Hand-over note after the visit to a distributor of workshop kits for schools and makers

They want a desktop delta 3D printer for 1.75 mm plastic filament, sold as a kit. Their customers build it, learn from it and repair it themselves. They plan on 1,500 a year.

**What it must do**
- Print parts up to 160 mm across and 260 mm high, the full height over the full width.
- Print at 100 mm/s in 0.1 mm layers anywhere in that space.
- Carry a tool of 0.1 kg on the moving head.
- Reach 275 °C at the nozzle and 110 °C at the bed.
- Run prints of up to 12 hours in a heated room, 15 to 30 °C.

**What it must fit**
- Built up, it stands on a cupboard shelf 400 mm wide and 450 mm deep, with 800 mm of height. One teacher carries it, so 6.5 kg at most.
- The kit goes by parcel: no piece longer than 750 mm.
- It takes the common M6 nozzles, a microSD card, a USB B lead and a standard C13 mains cord.
- It must print from the card without a computer.

**Power and safety**
- 230 V mains, with a rated power of 200 W for all that the machine runs.
- The customer must not wire anything at mains voltage.
- One switch within reach must cut all drives and heaters.

**Building it**
Ordinary hand tools, no soldering and no mixing of glue. The customers will take it apart again, so wearing parts must come off without stripping the frame.

Our shop has sheet-metal work, machining and plastics moulding. Regular suppliers cover castings, profiles, pressings, printed parts, rubber, springs, finishing, circuit boards and catalogue parts.

# The design

**1. What the print space asks of three carriages**

In a linear delta, three carriages on upright towers hold the head by pairs of parallel rods, which keep it level. The hard case is the rim of the print area, on the side away from a tower. There the rods lie flattest, and that carriage must move faster than the head.

The rods' upper joints stand 124.5 mm from the machine's axis and the lower ones 24.5 mm from the head's, so a rod spans 100 mm at the centre. At 80 mm off centre it spans 180 mm. With 200 mm rods its height is √(200² − 180²) = 87 mm, and 100 mm/s at the head asks 100 × 180 / 87 = 206 mm/s of the carriage.

- 185 mm rods would leave 43 mm of height and ask about 420 mm/s, beyond the drive's 255.
- 240 mm rods would ask only 113 mm/s, but on these towers they leave 254 mm of print height at the rim, short of the 260 asked.

I take 200 mm. The carriages travel 432 mm.

**2. Rods that don't buckle in a jam**

A stalled motor pulls 44 N on its belt. With the rods at their flattest, 18.2°, the pair carries 44 / sin 18.2° = 141 N, or 70 N each. An aluminium tube 4.5 mm outside and 3 mm inside buckles at π² × 69,000 × 16.2 / 200² = 275 N. The ball ends are bonded in on a two-pin jig, so the jig sets the 200 mm centres and not the saw.

**3. Towers that are post, rail and wire duct**

Each tower is a 20 × 20 mm V-slot profile, 680.5 mm long. Acetal wheels run in its side slots, and the home switch's wires lie in its inner slot. Two 8 mm steel shafts per tower would weigh 1.6 kg in all against 0.94 kg for the profiles. That would use up nearly all the mass in reserve.

The carriage is a bent steel channel with three wheels. One axle sits in a slot, which sets the preload.

**4. A frame that ships flat**

The deck, top plate and corners are 8 mm acrylic, joined by tabs, M3 screws and trapped nuts. The edge is thick enough to hold a nut. Sheet steel of 1.5 mm would need bends or brackets at each joint. Moulded corners would need a tool for a shape that plain plates already give.

Under each tower a motor plate, a foot plate and an end plate form a box. The tower stands on the foot plate, and two M4 screws 46 mm apart hold it upright. The slots are 8.2 mm wide, so only sheet measured at 7.7 to 8.1 mm is cut.

**5. Belt drives with the weight at the bottom**

The motors lie under the deck. At the top they would put 0.84 kg at 700 mm, with three leads to match.

- A 20-tooth pulley moves the 6 mm belt 40 mm a turn. At 3,200 microsteps a turn that is 80 a millimetre, so a 0.1 mm layer is 8 microsteps.
- Need: suppose one belt lifts a carriage, two rods, the whole head and the 0.1 kg tool, about 0.39 kg, at 10 m/s². That takes 0.39 × 19.8 = 7.7 N.
- Motor: 0.28 N m / 6.37 mm = 44 N at peak, 40 N running. No reducer is needed.
- Wheels: 7.7 N at the belt with the rods at 18.2° pulls the carriage inward with 7.7 / tan 18.2° = 23 N. That is an axial load on the wheels, shared by three of them on two 625 bearings each.
- Tension: the idler's axle slides 4 mm in an upright slot, which takes up 8 mm of belt, and is clamped between 12 mm washers.
- The belt's two ends mesh, pass a slit in the carriage and are locked by a crimped sleeve.

**6. The feeder stays off the head**

The feeder motor alone weighs 0.22 kg, over twice the tool's limit. It sits behind the rear tower and pushes filament through a tube. At the wheel's tooth tips it gives 0.17 N m / 6.3 mm = 27 N. I estimate 21 to 26 N for 120 mm/s in 0.1 mm layers, so the margin is thin.

**7. 275 °C close to a cool sink**

A tube liner in the hot zone would not stand 275 °C, so that path is all metal. A stainless heat break with a 2.5 mm long neck, 2.8 mm over a 2 mm bore, passes 0.016 × 3.0 / 2.5 × 200 K = 4 W to a finned sink. A 30 mm fan on a clip-on shroud cools the sink and always runs. The sink hangs in a keyhole in the steel effector.

**8. A hot bed over a plastic deck**

The bed is 3 mm aluminium, 215 mm across, with a 110 W mat. It stores about 0.26 kJ/K, so 85 K takes 22 kJ, or 200 s before losses. The mat carries 3 mm of insulation, and 14 mm of air lies between it and the deck. Three springs let the bed give way if the nozzle runs into it. Knurled nuts under the deck level it.

**9. Power, leads and panel**

The mains stays in a bought, earthed 12 V supply with its own inlet, fuse and switch. The loads are nozzle 40 W, bed 110 W and the rest 30 W: 180 W. A sloped panel carries the display, knob and card slot.

The head's loom arcs to the rear tower and is tied at both ends. The fan's 12 V plug is of another pitch than the plugs of the switches and thermistors, so those can't go onto 12 V.

**Making, at 1,500 a year**
- Acrylic plates: laser-cut, with no tool. The idler hanger's narrow slot is milled.
- Carriage, effector, feeder bracket: steel, laser-cut, bent and powder coated.
- Towers and driver heat sink: sawn from profile. Rods: sawn from tube.
- Wheels, wheel spacers, idlers, sink, heat break, nozzle, lever bushes, knob: turned.
- Heater block, feeder body and lever: milled.
- Drive wheel: turned and hobbed.
- Shroud: moulded, since it needs springy jaws, a duct and screw holes in one piece.
- Bed: laser-cut, then drilled and countersunk. Build sheet: die-cut film.
- Springs: coiled. Circuit boards: etched and populated by a supplier.
- Bought: motors, belts, pulleys, bearings, rod ends, switches, fan, heaters, supply, fittings and screws.
- Wheel and idler bearings are pressed in, the carriages' studs clinched and the rods bonded before packing.

**Assembly**
1. Build three corners with their motors and pulleys, and screw them under the deck.
2. Hang the controller, supply and USB plate; fit the panel.
3. Put the towers through the deck on to the foot plates, and screw them to the end plates.
4. Set the bed on its springs, run on the levelling nuts and stick on the build sheet.
5. Fit the feeder, and run the carriages on from the top.
6. Screw the rods to the bare effector, build the hot end on it, hang it in and pin the rods to the carriages.
7. Fit the home switches, then the top plate with its idlers.
8. Thread the belts, crimp their ends, lift the idlers and clamp them.
9. Connect the leads and the tube; level the bed.

For service, the nozzle unscrews from below, the head comes off at six wing nuts with their jam nuts, and the bed lifts off once its three nuts are removed and its leads undone.

**Check against the brief**
- 160 mm across, 260 mm high: met. 180 mm across and 293 mm high at the worst rim point, 320 mm on the axis.
- 100 mm/s: met by the carriages, 206 of 255 mm/s. Beyond 160 mm across the limit falls, to 84 mm/s at 180. The feeder's force is to be tested.
- Tool of 0.1 kg: met, 7.7 N of 40 N.
- 275 °C nozzle: to be tested, as is the shroud, which ends 2.4 mm above the heater block.
- 110 °C bed: to be tested, above all the acrylic deck under it.
- 12-hour prints at 15 to 30 °C: to be tested.
- Size: met, 346 × about 385 × 703 mm over leads and screw heads, of 400 × 450 × 800 mm.
- 6.5 kg: met at an estimated 5.8 kg.
- Longest piece 750 mm: met, 680.5 mm for the towers. The belts are longer, but ship coiled.
- Card, USB and cord: met, by a microSD socket, a USB B socket and a C14 inlet.
- 1.75 mm filament: met, the bore is at least 2 mm down to the nozzle.
- M6 nozzles: met for a 7.5 mm shank. The block leaves 12 − 5 = 7 mm under the heat break, so a shorter one can't seal against it. The buyer must be asked which nozzles are meant; shorter ones need a heat break that reaches further down.
- Printing without a computer: card slot, display and knob are there; the firmware isn't shown and has to be tested.
- 200 W: met by the loads, 180 W at 12 V. With the supply's own losses, the draw from the mains can pass 200 W.
- 230 V: not shown. The supply is listed for 110/220 V, so its maker must confirm 230 V.
- No mains wiring: met. One switch: it cuts everything, but its reach isn't shown. The switch is on the supply's right end, about 24 mm in from the deck's edge, and on the shelf only (400 − 346) / 2 = 27 mm is free beside the corner in front of it. It must be tried there, and brought to the front if a hand can't get to it. There is no separate emergency stop.
- Hand tools, no soldering, no glue to mix: met. The belt sleeves need pliers.
- Wearing parts off without stripping the frame: met for nozzle, wheels, belts and bed. A new belt needs a new sleeve.
- Cost: not costed.

Three things stay open. Acrylic is brittle and creeps, so clamped joints may need tightening again; their hold must be tested warm, and those that slacken need conical spring washers under their screw heads. The home switches close when pressed, so a broken wire goes unnoticed and the carriage runs on to its acrylic stop; they must be wired to the contacts that open when pressed, which isn't in the model yet.

The third: the carriages have no brakes, so when the switch is turned off the head can sink, its nozzle still hot, on to a hand below. Before release, a test must show that the dead motors stop it and hold it up all over the print space, with the 0.1 kg tool, even when switched off in a fast move downward; if they don't, the carriages must be counterbalanced. The model has no counterbalance yet.

design.py (build123d, millimetres) builds the pieces and their assembly, and ends with product, the parts list, where each made piece names the folder of its shop programs. Its other words: bodies: what moves as one, the first standing still; joins: how the copies of a body hold; joints: a tree, each at 0 in the pose drawn; flexible: thin and springy; stops: copies that meet at the end of a range; loops: pins that close a linkage; couples: gears, screws, belts and cables; followers: pushed along until they touch; springs: their two ends; cables: drawn only; order: each copy with the way it comes from, and how far; show: about six seconds of the product at work; yearly: how many are made in a year; spec: the ratings, loads, sizes and flows of such a product; drives: what moves each axis; tools: tool points with their payload. Part 1 of 3:

FILE: design.py
"""Linear delta filament printer: an acrylic frame on three slotted towers, a bowden head, a heated bed and a knob panel."""
import math

from build123d import *


# Sizes at a tower are in its own frame: x along its side, y outward from the machine's axis, z up.
TOWER_ANGLES = {"A": 120, "B": 240, "C": 0}
HEIGHT = 700
PLATE, PLATE_GAUGED = 8, (7.7, 8.1)  # frame acrylic; its sheets are measured, and only these are cut, so that tabs enter their slots
THIN_PLATE = 3  # panel acrylic
STEEL = 1.5
BEND_R = 1
PLAY = 0.2  # of a tab in its slot
M2_CLEAR, M3_CLEAR, M4_CLEAR, M5_CLEAR = 2.4, 3.4, 4.5, 5.3
M3_CLOSE, M5_CLOSE, COUNTERSINK_D = 3.2, 5.1, 6.8
NUT_SLOT_W, NUT_POCKET = 3.2, (5.7, 2.6)
NUT_SEAT, NUT_SLOT_DEPTH = 4, 10.5  # from the plate's edge
SPACER_LENGTH, BOARD_CORNER = 6, 2
BEARINGS = {625: (5, 16, 5, 8.5), 623: (3, 10, 4, 5.2)}  # bore, outside, width, inner ring
SEAT_GRIP = {625: 0.06, 623: 0.014}  # acetal, aluminium
PAN_HEADS = {2: (4, 1.6), 2.9: (5.5, 2.4), 3: (5.6, 2.4), 4: (8, 3.1)}
SCREW_COLLAR = (10, 1)  # DIN 967 M4: wider than the slot's V mouth, so that it presses the switch plate on to the tower's flats
NUTS, LOCK_NUT_H = {2: (4, 1.6), 3: (5.5, 2.4), 5: (8, 4.7)}, {3: 4, 5: 6.2}
WASHERS = {3: (7, 3.2, 0.5), 4: (12, 4.3, 1)}  # outside, bore, thickness; the large one spreads a tower screw's pull on the acrylic

# Tower: V-slot profile 20 x 20
TOWER_R, TOWER = 155, 20
TOWER_FACE = TOWER_R + TOWER / 2
SLOT = [(4.6, 10), (3.1, 8.5), (3.1, 8.2), (5.5, 8.2), (5.5, 6.6), (2.8, 3.9)]  # half width, height over the axis
TOWER_CORNER_R, TOWER_BORE, TOWER_TAP_DEPTH = 1.5, 4.2, 12
LIP = 1.8
SLOT_NUT, SLOT_NUT_BALL = (-8.5, 5), (3, -5.5)  # its ends, and its sprung ball with its place, from the thread
WIRE_CLIP_LENGTH, WIRE_CLIP_Z = 15, (90, 270, 450, 630)
TIE_MOUNT, TIE_MOUNT_Z = (11, 15, 6), 305  # behind tower C

# Deck and top plate
CORNER_AT, CORNER_R = 171, 25
DECK_TOP = 60
DECK_UNDER, TOP_UNDER = DECK_TOP - PLATE, HEIGHT - PLATE
OPENING_AT, OPENING_R = 78, 25
TAB = 12
BELT_WINDOW = (22, 13)
CABLE_HOLE = 12
BED_LEAD_HOLE, LOOM_HOLE = (-44, -83), (-26, 150)

# Base corner
MOTOR_FACE, MOTOR_Z = 110, 30.5
MOTOR_PLATE_W, MOTOR_PLATE_SCREW = 57, 22
MOTOR_NUT_SEAT, MOTOR_SLOT_DEPTH = 11.5, 18
END_FACE, END_PLATE_W, END_PLATE_SCREW = 179, 42, 14.5
TONGUE_W, TONGUE_TOP = 16, 76
TOWER_SCREW_Z = (22, 68)
TOWER_SPACER = (14, 4.2, END_FACE - PLATE - TOWER_FACE)  # bridges the slot's V mouth, and bears on the flat on each side of it
FOOT_Z, FOOT_W, FOOT_SCREW = 3.5, 37, 12
FOOT_LENGTH = END_FACE - MOTOR_FACE - 2 * PLATE
TOWER_FOOT = FOOT_Z + PLATE
TOWER_LENGTH = TOP_UNDER - TOWER_FOOT

# Stepper motors: NEMA 17 face
NEMA, NEMA_HOLES, NEMA_PILOT, NEMA_BOSS = 42.3, 31, 22, 2
SHAFT_D, SHAFT_LENGTH, SHAFT_FLAT, MOTOR_TAP_DEPTH = 5, 24, 2, 4.5
TOWER_MOTOR_LENGTH, FEEDER_MOTOR_LENGTH = 40, 34
MOTOR_SOCKET = (16, 6, 8)
SOCKET_SIDES = {"A": -1, "B": -1, "C": 1}  # each tower motor's socket opens sideways, where its plug has room
SHAFT_BORE = SHAFT_D + 0.02

# Belt drive: GT2, 6 wide
BELT_Y, BELT_W, BELT_PITCH, BELT_BACK, BELT_TOOTH, TOOTH_R = 130, 6, 2, 0.63, 0.75, 0.555
BELT_MESHED = 2 * BELT_BACK + BELT_TOOTH  # two ends, teeth in teeth
PULLEY_TEETH, PULLEY_D, GROOVE_MOUTH, TOOTH_TIP_R = 20, 12.22, 1.3, 0.15
PULLEY_HUB_D, PULLEY_HUB, PULLEY_TRACK, PULLEY_RIM = 16, 7.5, 7, 1.5
IDLER_Z, IDLER_W, IDLER_RIM = 672, 9, 1
SHIM = 1
AXLE_WASHER = (12, 3.2, 1)  # one on each side of the hanger: they clamp the axle in its slot
TAKE_UP = 4  # the idler's travel in that slot, which takes up 8 of belt; it stands in the middle at 22 N a strand
HANGER_FACE = BELT_Y - IDLER_W / 2 - SHIM - AXLE_WASHER[2]
HANGER_W, HANGER_SIDE, HANGER_DROP, HANGER_SCREW = 50, 13, 29.5, 17

# Top corner
CONNECTOR_LEG, CONNECTOR_T, CONNECTOR_SCREW_Y, CONNECTOR_SCREW_Z = 25, 4.5, 178, 675
SWITCH_Y, SWITCH_Z, SWITCH_HOLES, SWITCH_BODY = 138, 679, 9.5, (20, 10, 6.4)
SWITCH_PLATE_SCREW_Z, SWITCH_PLATE_BOTTOM = 683, 670  # the plate stops the carriage within the switch's 1.2 of overtravel
SWITCH_HINGE = (8, -8)  # from the middle of the switch's holes
SWITCH_PINS = (7.5, 0)
SWITCH_LEVER, SWITCH_LEVER_DROOP = 16, 20

# Carriage
CARRIAGE_BACK, CARRIAGE_W, CARRIAGE_H = 141.5, 62, 52
FLANGE_H, FLANGE_EDGE = 44, 119.5
AXLE_X, AXLE_Z, PRELOAD_SLOT = 20, 22.5, 1.5
WHEEL_D, WHEEL_W, WHEEL_CROWN, WHEEL_SPACER_D = 24, 11, 5.25, 8
WHEEL_SPACER = TOWER_R - WHEEL_W / 2 - CARRIAGE_BACK
WHEEL_GROOVE = 3.2  # the V in its crown
BELT_PIN_X, BELT_PIN_Z, BELT_PIN_D, BELT_PIN_LENGTH = 5.5, (13, -8), 3, 18
STUD_HEAD, STUD_RIBS = (4.5, 0.6), 3.1  # the pins are clinched into the web
STRAND_X = BELT_PIN_X - (BELT_PIN_D + BELT_BACK) / 2  # the middle of the belt's back, where it meets the pins
NOTCH_Z, NOTCH_MOUTH, TONGUE, TONGUE_TIP = 7.5, 15, 6, 3.5
BELT_SLIT = 1.9  # 1.78 when coated, which squeezes the two meshed ends by a tenth
CRIMP_LENGTH, CRIMP_GAP, CRIMP_WALL, CRIMP_RIB = 4, 1.8, 0.8, 0.3  # the sleeve that locks the belt's ends, as crimped
LOOP_X = CARRIAGE_W / 2 + CRIMP_LENGTH
TAIL_X, TAIL_R, TAIL_END = (7, 4.8), (26, 27), (-52, -40)  # of the belt's upper and lower end
FLAG_Y, FLAG_TOP, FLAG_TIP, FLAG_PAD, RELIEF = (130.5, 137), 22.3, -13, (7, 3), 1.5  # meets the home switch's roller
FLAG_ROOT = FLAG_TOP - STEEL - BEND_R
CARRIAGE_BALL_Y, CARRIAGE_BALL_Z = 124.5, -18
CARRIAGE_HIGHEST, CARRIAGE_LOWEST = SWITCH_PLATE_BOTTOM - CARRIAGE_H / 2, 212
CARRIAGE_FLAT = CARRIAGE_W / 2 - STEEL - BEND_R  # where the web ends
FLANGE_ROOT = CARRIAGE_BACK - STEEL - BEND_R
AXLES = [(-AXLE_X, 0), (AXLE_X, AXLE_Z), (AXLE_X, -AXLE_Z)]

# Rods
ROD_CENTRES, ROD_SPACING, ROD_D, ROD_BORE = 200, 49, 4.5, 3
BALL_D, BALL_W, BALL_NECK_D = 8, 10, 4.2
EYE_D, EYE_W, EYE_SHOULDER, EYE_SHANK = 11, 3, 9, 12
ROD_TILT, ROD_SWING = 28, 45  # degrees: the balls' tilt, and the rods' swing over the print space
ROD_FLOAT = 0.3  # between the tube and each shoulder, filled by the epoxy: the bonding jig sets the centres, whatever the sawn length
ROD_START = EYE_SHOULDER + ROD_FLOAT
ROD_LENGTH = ROD_CENTRES - 2 * ROD_START

# Head: z from the plane of its six balls
HEAD_AT = (-3, -7, 283)
HEAD_BALL_Y, EFFECTOR_UNDER, EFFECTOR_REACH, EAR_ROOT, EAR_R = 24.5, 5.5, 25, 14, 4
EAR_FACE = (ROD_SPACING - BALL_W) / 2
EFFECTOR_FLAT = EAR_FACE - STEEL - BEND_R
KEYHOLE_D, KEYHOLE_AT, KEYHOLE_SLOT, SINK_SCREW = 17, 11, 9.5, 10.2
TIE_HOLE, TIE_HOLE_AT, LOOM_AT = 3, 16.5, 26.5  # from the head's axis, between the arms of towers B and C
LOOM_SIDE = Rot(0, 0, 30)
SINK_TOP, SINK_D, SINK_CORE, SINK_COLLAR_D, SINK_FLANGE = 22.5, 25, 9, 16, 3
SINK_NECK = [(3.7, 6, 12), (12.7, 1.3, SINK_CORE), (15, 2, SINK_CORE)]  # grooves: depth under the top, width, diameter; the first is the J-head mount, the last takes the coated plate
FINS, FIN, FIN_GAP, FIN_CORE = 8, 1.25, 2.5, 10
SINK_BOTTOM = EFFECTOR_UNDER - SINK_FLANGE - FINS * (FIN + FIN_GAP)
SINK_BORE, SINK_TAP_DEPTH, TAP_RUN_OUT = 4.2, (6.5, 10), 2
BREAK_COLD, BREAK_NECK, BREAK_HOT, BREAK_NECK_D, MELT_BORE = 8.5, 2.5, 5, 2.8, 2
BREAK_THREAD, BREAK_MOUTH, BREAK_MOUTH_ANGLE = 7, 3.2, 60  # M7 x 1 at the cold end, and the filament's lead-in
BREAK_NOSE_D, BREAK_SEAT = 5.7, SINK_TAP_DEPTH[1] + TAP_RUN_OUT  # its nose jams on the floor of the sink's hole
BLOCK, BLOCK_FRONT = (16, 22, 12), 5
BLOCK_TOP = SINK_BOTTOM - BREAK_NECK
HEATER_Y, HEATER_DOWN, HEATER_D, HEATER_BORE, HEATER_LENGTH = 7.5, 5, 6, 6.1, 20
THERMISTOR_Y, THERMISTOR_DOWN, THERMISTOR_PILOT = 13.5, 8.5, 1.5
THERMISTOR_TAP = 7
HEATER_Z = BLOCK_TOP - HEATER_DOWN
NOZZLE_THREAD, NOZZLE_RELIEF, NOZZLE_AF, NOZZLE_HEX, NOZZLE_CONE, NOZZLE_TIP_D, ORIFICE = 5.9, 1.6, 7, 3.5, 4.5, 1, 0.4
NOZZLE_CONE_D, NOZZLE_RELIEF_D = 8.4, 4.6
NOZZLE_LAND = 2 * ORIFICE  # the orifice's length
NOZZLE_Z = BLOCK_TOP - BREAK_HOT - NOZZLE_THREAD - NOZZLE_RELIEF - NOZZLE_HEX - NOZZLE_CONE
FAN, FAN_T, FAN_HOLES, FAN_FACE = 30, 10, 24, 16
SHROUD_Z, SHROUD_WRAP, DUCT_D, DRAFT = -12.6, 4, 26, 0.6
SHROUD_BORE = 24.5  # as moulded: the fins spread its jaws
HEAD_FITTING, FEEDER_FITTING = (10, 9.5, 4.5), (8, 7, 4)  # across flats, height, thread

# Feeder: on the motor's face, x toward the tower, y up, z along the shaft
FEEDER_AT = (-18.5, 189, 405)
BRACKET_H, BRACKET_SCREW, BRACKET_CORNER_HOLE = 60, 26.3, 14.5
BRACKET_FLAT = -FEEDER_AT[0] - STEEL - BEND_R
BRACKET_MOTOR = FEEDER_AT[1] - TOWER_FACE - STEEL - BEND_R  # the motor's axis from the bend
FEEDER_W, FEEDER_T, FEEDER_BASE, FEEDER_WALL_TOP = 42, 15, 3.5, -11.5
FILAMENT_X, FILAMENT_Z, FILAMENT_BORE, FILAMENT_MOUTH, OUTLET_MOUTH = 7, 9.5, 2.2, 3.4, 5
FEEDER_PILOT, OUTLET_TAP = NEMA_PILOT + 0.2, FEEDER_FITTING[2] + 1.5
DRIVE_MODULE, DRIVE_TEETH, DRIVE_HUB_D, DRIVE_HUB, DRIVE_FACE = 0.3, 40, 11, 6, 5
DRIVE_D = DRIVE_MODULE * (DRIVE_TEETH + 2)
PINCH_X = DRIVE_D / 2 + 5
LEVER_Z, LEVER_T, LEVER_W, LEVER_LEG, LEVER_END, LEVER_BORE = 3.8, 11, 10, 3.2, -30, 5.1
BUSH_D, BUSH_BORE, BUSH_LENGTH = 5, 3.1, 11.6
FEEDER_SPRING_X, LEVER_OPEN = -11.5, 8.7  # degrees at which the spring's two pegs meet
LEVER_FEEDING = 6  # degrees by which a filament holds it open
FEEDER_SPRING = dict(wire=1, outer=8, active_coils=7, free_length=27, fitted_length=NEMA_HOLES / 2 - LEVER_W / 2 - FEEDER_WALL_TOP)

# Bed
BED_D, BED_T, BED_TOP, BED_SHEET = 215, 3, 82, 0.5
HEAT_MAT_D, HEAT_MAT_T, HEAT_MAT_PAD = 190, 4.5, 6  # with 3 of insulation
BED_UNDER = BED_TOP - BED_SHEET - BED_T
BED_SCREW_R, BED_SCREW_ANGLE = 102, 107
BED_COUNTERSINK, BED_SCREW_SUNK = 7.2, 0.24  # a nut under the bed fixes each screw to it, so that its head stays below the build sheet
BED_SCREW_HOLE = 3.6  # the screws slide in the deck, with room for the hot bed's growth
KNURLED_NUT = ((6, 3.9), (12, 3))  # collar and wheel; three of them level the bed from under the deck
BED_SCREWS = [(BED_SCREW_R * math.cos(math.radians(a)), BED_SCREW_R * math.sin(math.radians(a))) for a in range(BED_SCREW_ANGLE, 360, 120)]
BED_SPRING = dict(wire=1, outer=8.6, active_coils=7, free_length=24, fitted_length=BED_UNDER - DECK_TOP)

# Panel: x across, y up its slope from the top edge, z out of its face
PANEL_W, PANEL_H, PANEL_LEAN = 140, 70, 35
PANEL_PLANE = Plane((0, -113, DECK_TOP), x_dir=(1, 0, 0), z_dir=(0, -math.cos(math.radians(PANEL_LEAN)), math.sin(math.radians(PANEL_LEAN))))
CHEEK_X, CHEEK_SCREW, CHEEK_TAB, CHEEK_TAB_AT, CHEEK_END = 58, -19, 14, -37.5, -56
CHEEK_DECK_SCREW, CHEEK_DECK_TAB, CHEEK_BACK = -102, -77, -66
DISPLAY_BOARD, DISPLAY_BOARD_AT, DISPLAY_HOLES = (102, 53, 1.6), (1, -37.5), [(x, y) for x in (-38, 47) for y in (-15, -60)]
WINDOW_AT, WINDOW, CARD_AT, CARD_SLOT = (-1, -33.5), 27, (-43.5, -38.5), (4.5, 37)
BUZZER_AT, BUZZER_D, KNOB_AT, RESET_AT, RIBBON_AT = (38, -19.5), 12, (38, -34), (38, -53.5), (-27, -37.5)
KNOB_D, KNOB_H, KNOB_CHAMFER, KNOB_BORE, KNOB_GAP = 15, 12, 0.8, 6.1, 2
ENCODER_TOP, ENCODER_SHAFT = 10.5, 19
KNOB_BORE_DEPTH = ENCODER_SHAFT - SPACER_LENGTH - THIN_PLATE - KNOB_GAP  # the bore's floor seats on the shaft's end
KNOB_RECESS_D, KNOB_RECESS, KNOB_SCREW_Z = 8, 2, 5  # the recess passes over the encoder's bush when the knob is pushed

# Controller, parts downward; supply and USB socket
CONTROLLER, CONTROLLER_AT, CONTROLLER_HOLES = (80, 96, 1.6), (8, -53), (49, 84)
CONTROLLER_PLACE = Pos(*CONTROLLER_AT, DECK_UNDER - SPACER_LENGTH) * Rot(0, 180, 0)
DRIVER_X, DRIVER_ROWS = -20, {"motor A": -27, "feeder": -9, "motor C": 9, "motor B": 27}
DRIVER_SINK, DRIVER_SINK_BASE, DRIVER_FINS, DRIVER_H, THERMAL_TAPE = (10, 66, 8), 2, 4, 0.9, 0.3
DRIVER_FIN = 1.3
SOCKETS = {name: (-35.5, y) for name, y in DRIVER_ROWS.items()} | {
    "home B": (-14, 42), "home C": (-5, 42), "home A": (4, 42), "fan": (13, 42), "nozzle sensor": (-1, 33), "bed sensor": (8, 33),
    "display": (0, -41), "nozzle": (34, 9), "supply": (34, -9), "bed": (34, -27), "USB": (28, 29)}
SUPPLY, SUPPLY_AT, SUPPLY_HOLES = (186, 52, 30), (0, 28), (140, 32)
DC_COVER, SUPPLY_FAN_AT, SUPPLY_FAN_D = (-50, -SUPPLY[1] / 2 - 5, -22), 40, 40
INLET_BODY, INLET_BEZEL = (47, 22, 17), (50, 25, 2)
SUPPLY_END = Plane((SUPPLY[0] / 2, 0, -SUPPLY[2] / 2), x_dir=(0, 1, 0), z_dir=(1, 0, 0)).location
USB_SIDE, USB_FACE, USB_AT, USB_Z = 60, 102, 42, 37
USB_PLATE, USB_PLATE_SCREW, USB_WINDOW = (60, 30), 21, (18, 17)
USB_SCREWS, USB_EARS, USB_BODY, USB_MOUTH = 29, (38, 12, 6), (19, 18, 24), 12.7
SOCKET_MOUTH, TERMINAL_FRONT, TERMINAL_PITCH, TERMINAL_WIRE = 7, 5.3, 5.08, 3.5
FAN_SOCKET_MOUTH, FAN_SOCKET_PITCH = 6, 2  # JST PH
FLOOR_RUN = 6.4  # the height of the leads under the motors and the supply

UP = (Align.CENTER, Align.CENTER, Align.MIN)
DOWN = (Align.CENTER, Align.CENTER, Align.MAX)


def turned_outline(points):
    """Half section of a round piece, from (radius, z) corners."""
    with BuildSketch(Plane.XZ) as section:
        with BuildLine():
            Polyline(*points, close=True)
        make_face()
    return section.sketch


def nut_slot(seat=NUT_SEAT, depth=NUT_SLOT_DEPTH):
    """Slot for an M3 screw and its trapped nut, running down from a plate's edge."""
    with BuildSketch() as slot:
        Rectangle(NUT_SLOT_W, 2 * depth)
        Rectangle(2 * NUT_SLOT_W, 2 * depth, align=(Align.CENTER, Align.MIN), mode=Mode.SUBTRACT)
        with Locations((0, -seat)):
            Rectangle(*NUT_POCKET, align=(Align.CENTER, Align.MAX))
    return slot.sketch


def rounded_triangle(corner_at, radius):
    with BuildSketch() as outline:
        RegularPolygon(corner_at + 2 * radius, 3, rotation=90)
        fillet(outline.vertices(), radius)
    return outline.sketch


def at_towers(*points):
    return [Rot(0, 0, angle) * Pos(x, y) for angle in TOWER_ANGLES.values() for x, y in points]


def both(x, y):
    return [(-x, y), (x, y)]


def grid(centre, spacing):
    return [(centre[0] + i * spacing[0] / 2, centre[1] + j * spacing[1] / 2) for i in (-1, 1) for j in (-1, 1)]


# ---------------------------------------------------------------- frame

def tower_section():
    with BuildSketch() as section:
        RectangleRounded(TOWER, TOWER, TOWER_CORNER_R)
        with PolarLocations(0, 4):
            Polygon(*[(-x, y) for x, y in SLOT], *reversed(SLOT), align=None, mode=Mode.SUBTRACT)
        Circle(TOWER_BORE / 2, mode=Mode.SUBTRACT)
    return section.sketch


def make_tower():
    with BuildPart() as tower:
        extrude(tower_section(), TOWER_LENGTH)
        with Locations((0, 0, TOWER_LENGTH)):
            Hole(5 / 2, TOWER_TAP_DEPTH)  # M5
    return tower.part


def make_deck():
    with BuildPart() as deck:
        with BuildSketch():
            add(rounded_triangle(CORNER_AT, CORNER_R))
            with Locations(*at_towers((0, TOWER_R))):
                Rectangle(TOWER + PLAY, TOWER + PLAY, mode=Mode.SUBTRACT)
            with Locations(*at_towers((0, BELT_Y + 1))):
                RectangleRounded(*BELT_WINDOW, 2, mode=Mode.SUBTRACT)
            with Locations(*at_towers((0, MOTOR_FACE + PLATE / 2))):
                Rectangle(TAB + PLAY, PLATE + PLAY, mode=Mode.SUBTRACT)
            with Locations(*at_towers((0, END_FACE - PLATE / 2))):
                Rectangle(TONGUE_W + PLAY, PLATE + PLAY, mode=Mode.SUBTRACT)
            with Locations(*both(CHEEK_X, CHEEK_DECK_TAB)):
                Rectangle(PLATE + PLAY, CHEEK_TAB + PLAY, mode=Mode.SUBTRACT)
            with Locations(BED_LEAD_HOLE, LOOM_HOLE):
                Circle(CABLE_HOLE / 2, mode=Mode.SUBTRACT)
            with Locations(*at_towers(*both(MOTOR_PLATE_SCREW, MOTOR_FACE + PLATE / 2), *both(END_PLATE_SCREW, END_FACE - PLATE / 2))):
                Circle(M3_CLEAR / 2, mode=Mode.SUBTRACT)
            with Locations(*BED_SCREWS):
                Circle(BED_SCREW_HOLE / 2, mode=Mode.SUBTRACT)
            with Locations(*both(CHEEK_X, CHEEK_DECK_SCREW), *grid(CONTROLLER_AT, CONTROLLER_HOLES), *grid(SUPPLY_AT, SUPPLY_HOLES)):
                Circle(M3_CLEAR / 2, mode=Mode.SUBTRACT)
            with Locations(Rot(0, 0, USB_SIDE) * Pos(USB_AT, USB_FACE - PLATE / 2)):
                Rectangle(TAB + PLAY, PLATE + PLAY, mode=Mode.SUBTRACT)
                with Locations(*both(USB_PLATE_SCREW, 0)):
                    Circle(M3_CLEAR / 2, mode=Mode.SUBTRACT)
        extrude(amount=PLATE)
    return deck.part


def make_top_plate():
    with BuildPart() as plate:
        with BuildSketch():
            add(rounded_triangle(CORNER_AT, CORNER_R))
            add(rounded_triangle(OPENING_AT, OPENING_R), mode=Mode.SUBTRACT)
            with Locations(*at_towers((0, HANGER_FACE - PLATE / 2))):
                Rectangle(TAB + PLAY, PLATE + PLAY, mode=Mode.SUBTRACT)
            with Locations(*at_towers(*both(HANGER_SCREW, HANGER_FACE - PLATE / 2), (0, CONNECTOR_SCREW_Y))):
                Circle(M3_CLEAR / 2, mode=Mode.SUBTRACT)
            with Locations(*at_towers((0, TOWER_R))):
                Circle(5.5 / 2, mode=Mode.SUBTRACT)
        extrude(amount=PLATE)
    return plate.part


def make_motor_plate():
    with BuildPart() as plate:
        with BuildSketch() as outline:
            Rectangle(MOTOR_PLATE_W, DECK_UNDER, align=(Align.CENTER, Align.MIN))
            fillet(outline.vertices().group_by(Axis.Y)[0], 3)
            with Locations((0, DECK_UNDER + PLATE / 2)):
                Rectangle(TAB, PLATE)
            with Locations((0, FOOT_Z + PLATE / 2)):
                Rectangle(TAB + PLAY, PLATE + PLAY, mode=Mode.SUBTRACT)
            with Locations((0, MOTOR_Z)):  # NEMA 17
                Circle((NEMA_PILOT + 0.3) / 2, mode=Mode.SUBTRACT)
                with GridLocations(NEMA_HOLES, NEMA_HOLES, 2, 2):
                    Circle(M3_CLEAR / 2, mode=Mode.SUBTRACT)
            with Locations(*both(MOTOR_PLATE_SCREW, DECK_UNDER)):
                add(nut_slot(MOTOR_NUT_SEAT, MOTOR_SLOT_DEPTH), mode=Mode.SUBTRACT)
        extrude(amount=PLATE)
    return plate.part


def make_end_plate():
    with BuildPart() as plate:
        with BuildSketch() as outline:
            Rectangle(END_PLATE_W, DECK_UNDER, align=(Align.CENTER, Align.MIN))
            Rectangle(TONGUE_W, TONGUE_TOP, align=(Align.CENTER, Align.MIN))
            rows = outline.vertices().group_by(Axis.Y)
            fillet(rows[0] + rows[-1], 3)
            with Locations((0, FOOT_Z + PLATE / 2)):
                Rectangle(TAB + PLAY, PLATE + PLAY, mode=Mode.SUBTRACT)
            with Locations(*both(FOOT_SCREW, FOOT_Z + PLATE / 2)):
                Circle(M3_CLEAR / 2, mode=Mode.SUBTRACT)
            with Locations(*[(0, z) for z in TOWER_SCREW_Z]):
                Circle(M4_CLEAR / 2, mode=Mode.SUBTRACT)
            with Locations(*both(END_PLATE_SCREW, DECK_UNDER)):
                add(nut_slot(), mode=Mode.SUBTRACT)
        extrude(amount=PLATE)
    return plate.part


def make_foot_plate():
    with BuildPart() as plate:
        with BuildSketch():
            Rectangle(FOOT_W, FOOT_LENGTH)
            Rectangle(TAB, FOOT_LENGTH + 2 * PLATE)
            with Locations(*both(FOOT_SCREW, FOOT_LENGTH / 2)):
                add(nut_slot(), mode=Mode.SUBTRACT)
        extrude(amount=PLATE)
    return plate.part


def make_idler_hanger():
    with BuildPart() as hanger:
        with BuildSketch():
            with BuildLine():
                Polyline((-HANGER_W / 2, -HANGER_SIDE), (-HANGER_W / 2, 0), (HANGER_W / 2, 0), (HANGER_W / 2, -HANGER_SIDE))
                ThreePointArc((HANGER_W / 2, -HANGER_SIDE), (0, -HANGER_DROP), (-HANGER_W / 2, -HANGER_SIDE))
            make_face()
            Rectangle(TAB, PLATE, align=(Align.CENTER, Align.MIN))
            with Locations((0, IDLER_Z - TOP_UNDER)):
                SlotCenterToCenter(TAKE_UP, M3_CLOSE, rotation=90, mode=Mode.SUBTRACT)
            with Locations(*both(HANGER_SCREW, 0)):
                add(nut_slot(seat=7, depth=14), mode=Mode.SUBTRACT)
        extrude(amount=PLATE)
    return hanger.part


def make_switch_plate():
    """x runs outward from the machine's axis, y up; the origin is the middle of the switch's holes."""
    inner, outer, step = -SWITCH_BODY[0] / 2, TOWER_FACE - SWITCH_Y, TOWER_R - SWITCH_Y - 6
    low, high = SWITCH_PLATE_BOTTOM - SWITCH_Z, TOP_UNDER - SWITCH_Z
    with BuildPart() as plate:
        with BuildSketch():
            with BuildLine():
                Polyline((step - 4, 4), (inner, 4), (inner, low), (outer, low), (outer, high), (step, high))
                RadiusArc((step, high), (step - 4, 4), 8)
            make_face()
            with Locations(*both(SWITCH_HOLES / 2, 0)):
                Circle(M2_CLEAR / 2, mode=Mode.SUBTRACT)
            with Locations((TOWER_R - SWITCH_Y, SWITCH_PLATE_SCREW_Z - SWITCH_Z)):
                Circle(M4_CLEAR / 2, mode=Mode.SUBTRACT)
        extrude(amount=THIN_PLATE)
    return plate.part


def on_panel(y, z=-THIN_PLATE):
    """A point of the panel, seen from the side."""
    point = PANEL_PLANE.from_local_coords((0, y, z))
    return point.Y, point.Z


def make_panel_cheek():
    lean = math.radians(PANEL_LEAN)
    top = on_panel(-(on_panel(0)[1] - DECK_UNDER) / math.cos(lean))
    with BuildPart() as cheek:
        with BuildSketch():
            Polygon(top, on_panel(CHEEK_END), on_panel(CHEEK_END, -THIN_PLATE - 8), (CHEEK_BACK, DECK_UNDER - 14), (CHEEK_BACK, DECK_UNDER), align=None)
            with Locations((CHEEK_DECK_TAB, DECK_UNDER + PLATE / 2)):
                Rectangle(CHEEK_TAB, PLATE)
            with Locations(on_panel(CHEEK_TAB_AT)):
                Rectangle(2 * THIN_PLATE, CHEEK_TAB, rotation=-PANEL_LEAN)
            with Locations((CHEEK_DECK_SCREW, DECK_UNDER)):
                add(nut_slot(), mode=Mode.SUBTRACT)
            with Locations(Location(on_panel(CHEEK_SCREW), 90 - PANEL_LEAN)):
                add(nut_slot(), mode=Mode.SUBTRACT)
        extrude(amount=PLATE)
    return cheek.part


def make_panel():
    with BuildPart() as panel:
        with BuildSketch():
            RectangleRounded(PANEL_W, PANEL_H, 3, align=(Align.CENTER, Align.MAX))
            with Locations(*both(CHEEK_X, CHEEK_TAB_AT)):
                Rectangle(PLATE + PLAY, CHEEK_TAB + PLAY, mode=Mode.SUBTRACT)
            with Locations(*both(CHEEK_X, CHEEK_SCREW), *DISPLAY_HOLES):
                Circle(M3_CLEAR / 2, mode=Mode.SUBTRACT)
            with Locations(WINDOW_AT):
                Rectangle(WINDOW, WINDOW, mode=Mode.SUBTRACT)
            with Locations(CARD_AT):
                Rectangle(*CARD_SLOT, mode=Mode.SUBTRACT)
            with Locations(BUZZER_AT):
                Circle(BUZZER_D / 2 + 0.25, mode=Mode.SUBTRACT)
            with Locations((KNOB_AT[0], KNOB_AT[1] - 2)):
                Rectangle(15, 17, mode=Mode.SUBTRACT)
            with Locations(RESET_AT):
                RectangleRounded(7, 7, 1, mode=Mode.SUBTRACT)
        extrude(amount=THIN_PLATE)
    return panel.part


def make_usb_plate():
    with BuildPart() as plate:
        with BuildSketch() as outline:
            Rectangle(*USB_PLATE, align=(Align.CENTER, Align.MAX))
            fillet(outline.vertices().group_by(Axis.Y)[0], 3)
            Rectangle(TAB, PLATE, align=(Align.CENTER, Align.MIN))
            with Locations((0, USB_Z - DECK_UNDER)):
                RectangleRounded(*USB_WINDOW, 2, mode=Mode.SUBTRACT)  # passes the body of a USB B plug
                with Locations(*both(USB_SCREWS / 2, 0)):
                    Circle(M3_CLEAR / 2, mode=Mode.SUBTRACT)
            with Locations(*both(USB_PLATE_SCREW, 0)):
                add(nut_slot(), mode=Mode.SUBTRACT)
        extrude(amount=PLATE)
    return plate.part


def make_bed():
    with BuildPart() as bed:
        Cylinder(BED_D / 2, BED_T, align=UP)
        with Locations(*[(x, y, BED_T) for x, y in BED_SCREWS]):
            CounterSinkHole(M3_CLOSE / 2, BED_COUNTERSINK / 2, counter_sink_angle=90)  # under the build sheet
    return bed.part


def make_build_sheet():
    with BuildPart() as sheet:
        Cylinder(BED_D / 2, BED_SHEET, align=UP)
    return sheet.part


def make_sleeve(outer, bore, length):
    with BuildPart() as sleeve:
        Cylinder(outer / 2, length, align=UP)
        Hole(bore / 2)
    return sleeve.part


def make_spring(sizes):
    return make_sleeve(sizes["outer"], sizes["outer"] - 2 * sizes["wire"], sizes["fitted_length"])


# ---------------------------------------------------------------- bent steel

def bend_section():
    """A right-angled bend about the origin, in the quarter of +x and +y."""
    with BuildSketch() as section:
        Circle(BEND_R + STEEL)
        Circle(BEND_R, mode=Mode.SUBTRACT)
        Rectangle(2 * STEEL + BEND_R, 2 * STEEL + BEND_R, align=Align.MIN, mode=Mode.INTERSECT)
    return section.sketch


def carriage_web():
    with BuildSketch() as web:
        Rectangle(2 * CARRIAGE_FLAT, CARRIAGE_H)
        with Locations((AXLE_X, 0)):
            SlotCenterToCenter(2 * AXLE_Z, 2 * (CARRIAGE_FLAT - AXLE_X), rotation=90)
        with Locations(*AXLES[1:]):
            Circle(M5_CLEAR / 2, mode=Mode.SUBTRACT)
        with Locations(AXLES[0]):
            SlotCenterToCenter(PRELOAD_SLOT, M5_CLEAR, mode=Mode.SUBTRACT)  # sets the wheels' preload
        with Locations(*[(BELT_PIN_X, z) for z in BELT_PIN_Z]):
            Circle(BELT_PIN_D / 2, mode=Mode.SUBTRACT)  # for self-clinching studs
    return web.sketch


def carriage_flange():
    """x runs from the bend toward the machine's axis."""
    with BuildSketch() as flange:
        Rectangle(FLANGE_ROOT - FLANGE_EDGE, FLANGE_H, align=(Align.MIN, Align.CENTER))
        fillet(flange.vertices().group_by(Axis.X)[-1], 2)
        with Locations((FLANGE_ROOT - CARRIAGE_BALL_Y, CARRIAGE_BALL_Z)):
            Circle(M3_CLOSE / 2, mode=Mode.SUBTRACT)
    return flange.sketch


def belt_flange():
    """The right flange: a tongue between two slits, whose mouths flare so that the belt's ends can be pushed in edgewise."""
    depth, middle = FLANGE_ROOT - FLANGE_EDGE, FLANGE_ROOT - BELT_Y
    root, waist = middle - BELT_W / 2 - PLAY, middle + BELT_W / 2 + PLAY
    with BuildSketch() as flange:
        add(carriage_flange())
        with Locations((0, NOTCH_Z)):
            half = [(root, TONGUE / 2 + BELT_SLIT), (waist, TONGUE / 2 + BELT_SLIT), (waist + 3, NOTCH_MOUTH / 2), (depth, NOTCH_MOUTH / 2)]
            Polygon(*[(x, -y) for x, y in half], *reversed(half), align=None, mode=Mode.SUBTRACT)
            half = [(root, TONGUE / 2), (waist, TONGUE / 2), (depth, TONGUE_TIP / 2)]
            Polygon(*[(x, -y) for x, y in half], *reversed(half), align=None)
        fillet([v for v in flange.vertices() if v.X > waist - PLAY and abs(v.Y - NOTCH_Z) < NOTCH_MOUTH / 2 + PLAY], 1.5)
        fillet([v for v in flange.vertices() if abs(v.X - root) < PLAY], 0.3)
    return flange.sketch


def flag_flange():
    """The left flange: its top is cut back to the root of the flag."""
    outer, inner = (FLANGE_ROOT - y for y in reversed(FLAG_Y))
    with BuildSketch() as flange:
        add(carriage_flange())
        with Locations((0, FLAG_ROOT - RELIEF)):
            Rectangle(inner + RELIEF, FLANGE_H, align=Align.MIN, mode=Mode.SUBTRACT)
        with Locations((outer, FLAG_ROOT - RELIEF)):
            Rectangle(inner - outer, RELIEF, align=Align.MIN)
    return flange.sketch


def carriage_flag():
    """x runs from its bend toward the middle of the carriage. Its arm lets the rod end pass, and its pad lies under the roller."""
    length, width = CARRIAGE_FLAT + FLAG_TIP, FLAG_Y[1] - FLAG_Y[0]
    with BuildSketch() as flag:
        Rectangle(length, width, align=(Align.MIN, Align.CENTER))
        with Locations((length, -width / 2)):
            Rectangle(*FLAG_PAD, align=Align.MAX)
        fillet([v for v in flag.vertices() if v.X > 1], 0.8)
    return flag.sketch


def make_carriage():
    """The web's back lies on z = 0, y is up, and the flanges rise toward the machine's axis."""
    with BuildPart() as carriage:
        extrude(carriage_web(), STEEL)
        for side, flange, top in ((-1, flag_flange(), FLAG_ROOT - RELIEF), (1, belt_flange(), FLANGE_H / 2)):
            bend = Plane((side * CARRIAGE_FLAT, (top - FLANGE_H / 2) / 2, STEEL + BEND_R), x_dir=(side, 0, 0), z_dir=(0, side, 0))
            extrude(bend * bend_section(), (top + FLANGE_H / 2) / 2, both=True)
            wall = Plane((side * (CARRIAGE_W - STEEL) / 2, 0, STEEL + BEND_R), x_dir=(0, 0, 1), z_dir=(-1, 0, 0))
            extrude(wall * flange, STEEL / 2, both=True)
        middle = CARRIAGE_BACK - sum(FLAG_Y) / 2
        extrude(Plane((-CARRIAGE_FLAT, FLAG_ROOT, middle), x_dir=(0, 1, 0), z_dir=(0, 0, 1)) * bend_section(), (FLAG_Y[1] - FLAG_Y[0]) / 2, both=True)
        extrude(Plane((-CARRIAGE_FLAT, FLAG_TOP - STEEL / 2, middle), x_dir=(1, 0, 0), z_dir=(0, 1, 0)) * carriage_flag(), STEEL / 2, both=True)
    return carriage.part


def effector_web():
    with BuildSketch() as web:
        with PolarLocations(0, 3):
            Rectangle(2 * EFFECTOR_FLAT, EFFECTOR_REACH, align=(Align.CENTER, Align.MIN))
        with Locations((0, KEYHOLE_AT)):
            Circle(KEYHOLE_D / 2, mode=Mode.SUBTRACT)
        SlotCenterPoint((0, KEYHOLE_AT / 2), (0, 0), KEYHOLE_SLOT, mode=Mode.SUBTRACT)
        with Locations(*both(SINK_SCREW, 0)):
            Circle(M2_CLEAR / 2, mode=Mode.SUBTRACT)
        with Locations(LOOM_SIDE * Pos(TIE_HOLE_AT, 0)):
            Circle(TIE_HOLE / 2, mode=Mode.SUBTRACT)  # for the tie that relieves the loom
    return web.sketch


def effector_ear():
    """x runs outward from the head's axis, y down from the bend."""
    drop = EFFECTOR_UNDER - BEND_R
    with BuildSketch() as ear:
        with BuildLine():
            Polyline((HEAD_BALL_Y - EAR_R, drop + EAR_R), (EAR_ROOT + 2.5, drop + EAR_R / 2), (EAR_ROOT, 0), (EFFECTOR_REACH, 0), (HEAD_BALL_Y + EAR_R, drop - 1.5), (HEAD_BALL_Y + EAR_R, drop))
            RadiusArc((HEAD_BALL_Y + EAR_R, drop), (HEAD_BALL_Y, drop + EAR_R), -EAR_R)
            Line((HEAD_BALL_Y, drop + EAR_R), (HEAD_BALL_Y - EAR_R, drop + EAR_R))
        make_face()
        with Locations((HEAD_BALL_Y, drop)):
            Circle(M3_CLOSE / 2, mode=Mode.SUBTRACT)
    return ear.sketch


def make_effector():
    """The plate's underside lies on z = 0, and its six ears point down."""
    with BuildPart() as effector:
        extrude(effector_web(), STEEL)
        for angle in TOWER_ANGLES.values():
            for side in (-1, 1):
                bend = Plane((side * EFFECTOR_FLAT, (EAR_ROOT + EFFECTOR_REACH) / 2, -BEND_R), x_dir=(side, 0, 0), z_dir=(0, -side, 0))
                extrude(Rot(0, 0, angle) * (bend * bend_section()), (EFFECTOR_REACH - EAR_ROOT) / 2, both=True)
                wall = Plane((side * (EAR_FACE - STEEL / 2), 0, -BEND_R), x_dir=(0, 1, 0), z_dir=(-1, 0, 0))
                extrude(Rot(0, 0, angle) * (wall * effector_ear()), STEEL / 2, both=True)
    return effector.part


def bracket_back():
    with BuildSketch() as back:
        RectangleRounded(-2 * FEEDER_AT[0], BRACKET_H, 2)
        with Locations((BRACKET_FLAT, 0)):
            Rectangle(5, FEEDER_W, align=(Align.MIN, Align.CENTER), mode=Mode.SUBTRACT)
        with Locations(*[(BRACKET_FLAT + 1, side * (FEEDER_W + STEEL) / 2) for side in (-1, 1)]):
            Rectangle(4, STEEL, mode=Mode.SUBTRACT)  # bend reliefs
        with GridLocations(BRACKET_CORNER_HOLE, 2 * BRACKET_SCREW, 3, 2):
            Circle(4.3 / 2, mode=Mode.SUBTRACT)
    return back.sketch


def bracket_flange():
    with BuildSketch() as flange:
        Rectangle(BRACKET_MOTOR + FEEDER_W / 2, FEEDER_W, align=(Align.MIN, Align.CENTER))
        fillet(flange.vertices().group_by(Axis.X)[-1], 3)
        with Locations((BRACKET_MOTOR, 0)):  # NEMA 17
            Circle((NEMA_PILOT + 0.4) / 2, mode=Mode.SUBTRACT)
            with GridLocations(NEMA_HOLES, NEMA_HOLES, 2, 2):
                Circle(M3_CLEAR / 2, mode=Mode.SUBTRACT)
    return flange.sketch


def make_feeder_bracket():
    """The back lies on z = 0 against the tower, y is up."""
    with BuildPart() as bracket:
        extrude(bracket_back(), STEEL)
        extrude(Plane((BRACKET_FLAT, 0, STEEL + BEND_R), x_dir=(1, 0, 0), z_dir=(0, 1, 0)) * bend_section(), FEEDER_W / 2, both=True)
        extrude(Plane((-FEEDER_AT[0], 0, STEEL + BEND_R), x_dir=(0, 0, 1), z_dir=(-1, 0, 0)) * bracket_flange(), STEEL)
    return bracket.part


# ---------------------------------------------------------------- belt drive and carriage


def bearing_seats(number):
    """The bore of a wheel that holds two bearings against a rib, as (radius, z) from bottom to top."""
    _, outside, width, _ = BEARINGS[number]
    seat, end = (outside - SEAT_GRIP[number]) / 2, width + SHIM / 2
    lower = [(seat + 0.3, -end), (seat, -end + 0.3), (seat, -SHIM / 2), (outside / 2 - 0.9, -SHIM / 2)]
    return lower + [(r, -z) for r, z in reversed(lower)]


def make_wheel():
    """Runs in the V mouth of a 20 x 20 profile's slot."""
    flank = (WHEEL_W - WHEEL_CROWN) / 2
    tread = [(WHEEL_D / 2 - flank, WHEEL_W / 2), (WHEEL_D / 2, WHEEL_CROWN / 2), (WHEEL_D / 2, WHEEL_GROOVE / 2)]
    tread += [((WHEEL_D - WHEEL_GROOVE) / 2, 0), *((r, -z) for r, z in reversed(tread))]
    with BuildPart() as wheel:
        revolve(turned_outline(bearing_seats(625) + tread), Axis.Z)
    return wheel.part


def make_wheel_spacer():
    return make_sleeve(WHEEL_SPACER_D, M5_CLOSE, WHEEL_SPACER)


def make_idler():
    rim = [(PULLEY_HUB_D / 2, IDLER_W / 2), (PULLEY_HUB_D / 2, IDLER_W / 2 - IDLER_RIM), (PULLEY_D / 2, IDLER_W / 2 - IDLER_RIM)]
    with BuildPart() as idler:
        revolve(turned_outline(bearing_seats(623) + rim + [(r, -z) for r, z in reversed(rim)]), Axis.Z)
    return idler.part


def pulley_groove():
    """GT2: a round bottom and a flared mouth."""
    centre = PULLEY_D / 2 - BELT_TOOTH + TOOTH_R
    with BuildSketch() as groove:
        with BuildLine():
            bottom = CenterArc((centre, 0), TOOTH_R, 105, 150)
            Polyline(bottom @ 1, (PULLEY_D / 2, -GROOVE_MOUTH / 2), (PULLEY_D, 0), (PULLEY_D / 2, GROOVE_MOUTH / 2), bottom @ 0)
        make_face()
    return groove.sketch


def make_pulley():
    with BuildPart() as pulley:
        Cylinder(PULLEY_HUB_D / 2, PULLEY_HUB, align=UP)
        with BuildSketch(Plane.XY.offset(PULLEY_HUB)) as teeth:
            Circle(PULLEY_D / 2)
            with PolarLocations(0, PULLEY_TEETH):
                add(pulley_groove(), mode=Mode.SUBTRACT)
            fillet([v for v in teeth.vertices() if math.hypot(v.X, v.Y) > PULLEY_D / 2 - 0.01], TOOTH_TIP_R)
        extrude(amount=PULLEY_TRACK)
        with Locations((0, 0, PULLEY_HUB + PULLEY_TRACK)):
            Cylinder(PULLEY_HUB_D / 2, PULLEY_RIM, align=UP)
        Hole(SHAFT_BORE / 2)
        with Locations(*[Plane((0, 0, PULLEY_HUB / 2), z_dir=way) for way in ((1, 0, 0), (0, 1, 0))]):
            Cylinder(3 / 2, PULLEY_HUB_D, align=UP, mode=Mode.SUBTRACT)  # M3 set screws
    return pulley.part

def led_round(circles, shift=0):
    """A line led round circles (x, y, radius), anticlockwise where the radius is positive, and moved by shift to its right."""
    runs = []
    for (x0, y0, r0), (x1, y1, r1) in zip(circles, circles[1:]):
        heading = math.atan2(y1 - y0, x1 - x0) - math.asin((r1 - r0) / math.hypot(x1 - x0, y1 - y0))
        right = Vector(math.sin(heading), -math.cos(heading))
        runs.append((Vector(x0, y0) + right * (r0 + shift), Vector(x1, y1) + right * (r1 + shift)))
    edges = [Edge.make_line(*runs[0])]
    for before, after in zip(runs, runs[1:]):
        edges += [Edge.make_tangent_arc(before[1], before[1] - before[0], after[0]), Edge.make_line(*after)]
    return Wire(edges)


def make_belt():
    """The belt's run over pulley and idler, from the pulley's axis; its teeth ride on the plain idler.
    It is drawn closed, along the whole way of the carriage's pins, and without the teeth that lie in the pulley"""
    root, span = PULLEY_D / 2, IDLER_Z - MOTOR_Z
    pins = [(BELT_PIN_X, z - MOTOR_Z, STRAND_X - BELT_PIN_X - BELT_BACK / 2) for z in (CARRIAGE_LOWEST + BELT_PIN_Z[1], CARRIAGE_HIGHEST + BELT_PIN_Z[0])]
    way = [(0, 0, root), *pins, (0, span, root + BELT_TOOTH), (0, 0, root)]
    back, roots, tips = (led_round(way, shift) for shift in (BELT_BACK, 0, -BELT_TOOTH))
    count = int(roots.length / BELT_PITCH)
    with BuildPart() as belt:
        with BuildSketch():
            with BuildLine():
                add(back)
                TangentArc(back @ 1, back @ 0, tangent=back % 1)
            make_face()
            with BuildLine():
                Polyline(roots @ 0, *(line @ ((k + part) / count) for k in range(count) for line, part in ((roots, 0.2), (tips, 0.5), (roots, 0.8))), roots @ 1)
                TangentArc(roots @ 1, roots @ 0, tangent=roots % 1)
            make_face(mode=Mode.SUBTRACT)
        extrude(amount=BELT_W / 2, both=True)
    return belt.part


def belt_end(circles, side, phase):
    """An end of the belt, with its teeth to the right (side 1) or left; one of them lies phase past the upper slit."""
    edges = [led_round(circles, way * BELT_BACK / 2) for way in (-1, 1)]
    teeth = led_round(circles)
    slit = teeth.param_at_point((CARRIAGE_W / 2 - STEEL / 2, circles[2][1] - circles[2][2])) * teeth.length
    first, rise = (slit + phase) % BELT_PITCH, side * (BELT_BACK / 2 + BELT_TOOTH - TOOTH_R)
    spots = [(first + k * BELT_PITCH) / teeth.length for k in range(int((teeth.length - first - TOOTH_R) / BELT_PITCH) + 1)]
    with BuildSketch() as end:
        with BuildLine():
            add(edges)
            for at in (0, 1):
                Line(edges[0] @ at, edges[1] @ at)
        make_face()
        with Locations(*[teeth @ at + (teeth % at).cross(Vector(0, 0, rise)) for at in spots]):
            Circle(TOOTH_R)
    return end.sketch


def make_belt_bight():
    """The belt's two ends. Each passes its pin; teeth in teeth they go out through the upper slit and the crimp sleeve, which takes their pull.
    The rest is slack: it stands off the tongue as an open loop, and is tucked back through the lower slit. The upper end is the outer one."""
    inner = TONGUE / 2 + BELT_BACK / 2
    outer, wrap = inner + BELT_MESHED - BELT_BACK, BELT_PIN_X - STRAND_X
    entry, turn = CARRIAGE_W / 2 - STEEL - 0.5, 3
    (upper, lower), tail = BELT_PIN_Z, -CARRIAGE_H / 2
    tails = [[(entry, NOTCH_Z - outer - turn, turn + outer - layer), (x + r, tail, r), (x, end, 0)] for layer, x, r, end in zip((outer, inner), TAIL_X, TAIL_R, TAIL_END)]
    upper_end = [(STRAND_X, upper + BELT_PITCH, 0), (BELT_PIN_X, upper, wrap), (entry, NOTCH_Z + outer - turn, -turn), (LOOP_X, NOTCH_Z, -outer), *tails[0]]
    lower_end = [(STRAND_X, lower - BELT_PITCH, 0), (BELT_PIN_X, lower, -wrap), (entry, NOTCH_Z + inner - turn, -turn), (LOOP_X, NOTCH_Z, -inner), *tails[1]]
    with BuildPart() as bight:
        with BuildSketch():
            add(belt_end(upper_end, 1, 0))
            add(belt_end(lower_end, -1, BELT_PITCH / 2))
            with Locations((STRAND_X + BELT_BACK / 2, 0)):
                Rectangle(CARRIAGE_W, 4 * CARRIAGE_H, align=(Align.MIN, Align.CENTER), mode=Mode.INTERSECT)  # where they leave the run
        extrude(amount=BELT_W / 2, both=True)
    return bight.part


def make_rod():
    return make_sleeve(ROD_D, ROD_BORE, ROD_LENGTH)


# ---------------------------------------------------------------- head

def sink_grooves():
    """(top, width, diameter) of each groove."""
    first = EFFECTOR_UNDER - SINK_FLANGE
    return [(SINK_TOP - depth, width, d) for depth, width, d in SINK_NECK] + [(first - k * (FIN + FIN_GAP), FIN_GAP, FIN_CORE) for k in range(FINS)]


def tapped_hole(d, thread, drilled, flat=False):
    """Half section of a blind coarse M3, M6 or M7 hole below z = 0, with its drill's point or a flat floor."""
    core = {3: 2.5, 6: 5, 7: 6}[d] / 2
    return turned_outline([(0, 0), (d / 2, 0), (d / 2, -thread), (core, -thread), (core, -drilled), (0, -drilled - (0 if flat else 0.6 * core))])


def make_heat_sink():
    with BuildPart() as sink:
        with Locations((0, 0, SINK_BOTTOM)):
            Cylinder(SINK_D / 2, EFFECTOR_UNDER - SINK_BOTTOM, align=UP)
            Cylinder(SINK_COLLAR_D / 2, SINK_TOP - SINK_BOTTOM, align=UP)
        with BuildSketch(Plane.XZ):
            for top, width, d in sink_grooves():
                with Locations((d / 2, top)):
                    Rectangle(SINK_D, width, align=(Align.MIN, Align.MAX))
        revolve(axis=Axis.Z, mode=Mode.SUBTRACT)
        Hole(SINK_BORE / 2)
        revolve(Pos(0, 0, SINK_TOP) * tapped_hole(6, SINK_TAP_DEPTH[0], SINK_TAP_DEPTH[0] + TAP_RUN_OUT), Axis.Z, mode=Mode.SUBTRACT)
        revolve(Pos(0, 0, SINK_BOTTOM) * Rot(180, 0, 0) * tapped_hole(BREAK_THREAD, SINK_TAP_DEPTH[1], BREAK_SEAT, flat=True), Axis.Z, mode=Mode.SUBTRACT)
        with Locations(*[(x, y, EFFECTOR_UNDER) for x, y in both(SINK_SCREW, 0)]):
            Cylinder(2 / 2, SINK_FLANGE, align=DOWN, mode=Mode.SUBTRACT)  # M2
    return sink.part


def make_heat_break():
    """Its hot end, M6, lies on z = 0."""
    with BuildPart() as tube:
        Cylinder(BREAK_NECK_D / 2, BREAK_HOT + BREAK_NECK, align=UP)
        Cylinder(6 / 2, BREAK_HOT, align=UP)
        with Locations((0, 0, BREAK_HOT + BREAK_NECK)):
            Cylinder(BREAK_THREAD / 2, BREAK_COLD, align=UP)
            Cylinder(BREAK_NOSE_D / 2, BREAK_SEAT, align=UP)
        with Locations((0, 0, BREAK_HOT + BREAK_NECK + BREAK_SEAT)):
            CounterSinkHole(MELT_BORE / 2, BREAK_MOUTH / 2, counter_sink_angle=BREAK_MOUTH_ANGLE)  # reamed
    return tube.part


def make_heater_block():
    """Its top lies on z = 0, with the nozzle's axis at the origin."""
    with BuildPart() as block:
        with Locations((0, -BLOCK_FRONT, 0)):
            Box(*BLOCK, align=(Align.CENTER, Align.MIN, Align.MAX))
        Hole(6 / 2)  # M6
        with Locations(Plane((0, HEATER_Y, -HEATER_DOWN), z_dir=(1, 0, 0))):
            Hole(HEATER_BORE / 2)  # cartridge 6 x 20
        side = Plane((BLOCK[0] / 2, THERMISTOR_Y, -THERMISTOR_DOWN), z_dir=(1, 0, 0))
        revolve(side * tapped_hole(3, THERMISTOR_TAP, THERMISTOR_TAP + 1.5), Axis(side.origin, side.z_dir), mode=Mode.SUBTRACT)
        with Locations(side):
            Hole(THERMISTOR_PILOT / 2)
        with Locations((0, HEATER_Y, -BLOCK[2])):
            Cylinder(3 / 2, BLOCK[2] - HEATER_DOWN, align=UP, mode=Mode.SUBTRACT)  # M3 set screw
    return block.part


def make_nozzle():
    """Its tip lies on z = 0; M6 on top."""
    seat = NOZZLE_CONE + NOZZLE_HEX
    top = seat + NOZZLE_RELIEF + NOZZLE_THREAD
    with BuildPart() as nozzle:
        with BuildSketch():
            RegularPolygon(NOZZLE_AF / 2, 6, major_radius=False)
        extrude(amount=top)
        outline = [(ORIFICE / 2, 0), (NOZZLE_TIP_D / 2, 0), (NOZZLE_CONE_D / 2, NOZZLE_CONE), (NOZZLE_CONE_D / 2, seat), (NOZZLE_RELIEF_D / 2, seat),
                   (NOZZLE_RELIEF_D / 2, seat + NOZZLE_RELIEF), (3, seat + NOZZLE_RELIEF), (3, top), (MELT_BORE / 2, top), (MELT_BORE / 2, NOZZLE_LAND + 0.5), (ORIFICE / 2, NOZZLE_LAND)]
        revolve(turned_outline(outline), Axis.Z, mode=Mode.INTERSECT)
    return nozzle.part


def shroud_core():
    """The air duct and the fan's screw holes, which one slide forms."""
    face = Plane((0, FAN_FACE, 0), x_dir=(1, 0, 0), z_dir=(0, -1, 0))
    with BuildPart() as core:
        with BuildSketch(face):
            Circle(DUCT_D / 2)
        extrude(amount=FAN_FACE - 2.5, taper=4)
        with BuildSketch(face):
            with GridLocations(FAN_HOLES, FAN_HOLES, 2, 2):
                Circle(2.3 / 2)
        extrude(amount=7.5)
    return core.part


def shroud_body():
    """Its bore touches the fins at the back."""
    jaw, tip = math.sqrt((SHROUD_BORE / 2) ** 2 - (SHROUD_WRAP + (SINK_D - SHROUD_BORE) / 2) ** 2), -SHROUD_WRAP - 2
    with BuildPart() as body:
        with BuildSketch():
            with BuildLine():
                Polyline((jaw, -SHROUD_WRAP), (jaw + 1, tip), (FAN / 2 - 1, tip), (FAN / 2, 0), (FAN / 2, FAN_FACE + 1), (0, FAN_FACE + 1))
                RadiusArc((0, SINK_D / 2), (jaw, -SHROUD_WRAP), SHROUD_BORE / 2)
                mirror(about=Plane.YZ)
            make_face()
        extrude(amount=FAN / 2, both=True, taper=DRAFT)
        with Locations((0, FAN_FACE, 0)):
            Box(2 * FAN, 5, 2 * FAN, align=(Align.CENTER, Align.MIN, Align.CENTER), mode=Mode.SUBTRACT)
    return body.part


def make_shroud():
    """Clips over the fins; a rib on each jaw lies between two fins and keeps its height."""
    with BuildPart() as shroud:
        add(shroud_body())
        add(shroud_core(), mode=Mode.SUBTRACT)
        with Locations(*both(SINK_D / 2 - 0.2, -1.5)):
            Box(2, 3, FIN_GAP - 0.3, align=DOWN)
    return shroud.part


# ---------------------------------------------------------------- feeder

def make_feeder_body():
    half = NEMA_HOLES / 2
    with BuildPart() as body:
        Box(FEEDER_W, FEEDER_W, FEEDER_T, align=UP)
        with Locations((0, FEEDER_WALL_TOP, FEEDER_BASE)):
            Box(FEEDER_W, FEEDER_W, FEEDER_T, align=(Align.CENTER, Align.MIN, Align.MIN), mode=Mode.SUBTRACT)
        Hole(FEEDER_PILOT / 2)  # NEMA 17
        with Locations(*both(half, -half), (half, half)):
            Hole(M3_CLEAR / 2)
        with Locations((-half, half, FEEDER_BASE)):
            CounterSinkHole(M3_CLEAR / 2, COUNTERSINK_D / 2, counter_sink_angle=90)
        outlet = Plane((FILAMENT_X, -FEEDER_W / 2, FILAMENT_Z), z_dir=(0, -1, 0))
        revolve(outlet * tapped_hole(6, OUTLET_TAP, OUTLET_TAP + 1.5), Axis(outlet.origin, outlet.z_dir), mode=Mode.SUBTRACT)
        with Locations(Plane((FILAMENT_X, FEEDER_WALL_TOP, FILAMENT_Z), z_dir=(0, 1, 0))):
            CounterSinkHole(FILAMENT_BORE / 2, OUTLET_MOUTH / 2, counter_sink_angle=90)
        with Locations(Plane((FEEDER_SPRING_X, 0, FILAMENT_Z), z_dir=(0, 1, 0))):
            Hole(3 / 2)  # M3 for the spring's peg
    return body.part


def lever_outline():
    half = NEMA_HOLES / 2
    with BuildSketch() as outline:
        SlotCenterPoint(((half + LEVER_END + LEVER_W / 2) / 2, half), (half, half), LEVER_W)
        SlotCenterPoint(((half + PINCH_X) / 2, half / 2), (PINCH_X, 0), 8)
        fillet([v for v in outline.vertices() if abs(v.Y - half + LEVER_W / 2) < 0.01 and 0 < v.X < half - 1], 3.5)
    return outline.sketch


def lever_inlet():
    """The mouth of the lever's bore, which leans so that it lies in the filament's line while the lever feeds."""
    lean, half = math.radians(LEVER_FEEDING), NEMA_HOLES / 2
    x = half - (half - FILAMENT_X) / math.cos(lean) + LEVER_W / 2 * math.tan(lean)
    return Plane((x, half + LEVER_W / 2, FILAMENT_Z - LEVER_Z), z_dir=(math.sin(lean), math.cos(lean), 0))


def make_feeder_lever():
    half = NEMA_HOLES / 2
    with BuildPart() as lever:
        extrude(lever_outline(), LEVER_T)
        with Locations((0, half - LEVER_W / 2, LEVER_LEG)):
            Box(100, FEEDER_W, LEVER_T, align=(Align.CENTER, Align.MAX, Align.MIN), mode=Mode.SUBTRACT)
        with Locations((half, half)):
            Hole(LEVER_BORE / 2)
        with Locations((PINCH_X, 0)):
            Hole(3 / 2)  # M3 for the pinch bearing
        with Locations(lever_inlet()):
            CounterSinkHole(FILAMENT_BORE / 2, FILAMENT_MOUTH / 2, counter_sink_angle=90)
        with Locations(Plane((FEEDER_SPRING_X, 0, FILAMENT_Z - LEVER_Z), z_dir=(0, 1, 0))):
            Hole(3 / 2)  # M3 for the spring's peg
    return lever.part


def make_lever_bush():
    return make_sleeve(BUSH_D, BUSH_BORE, BUSH_LENGTH)
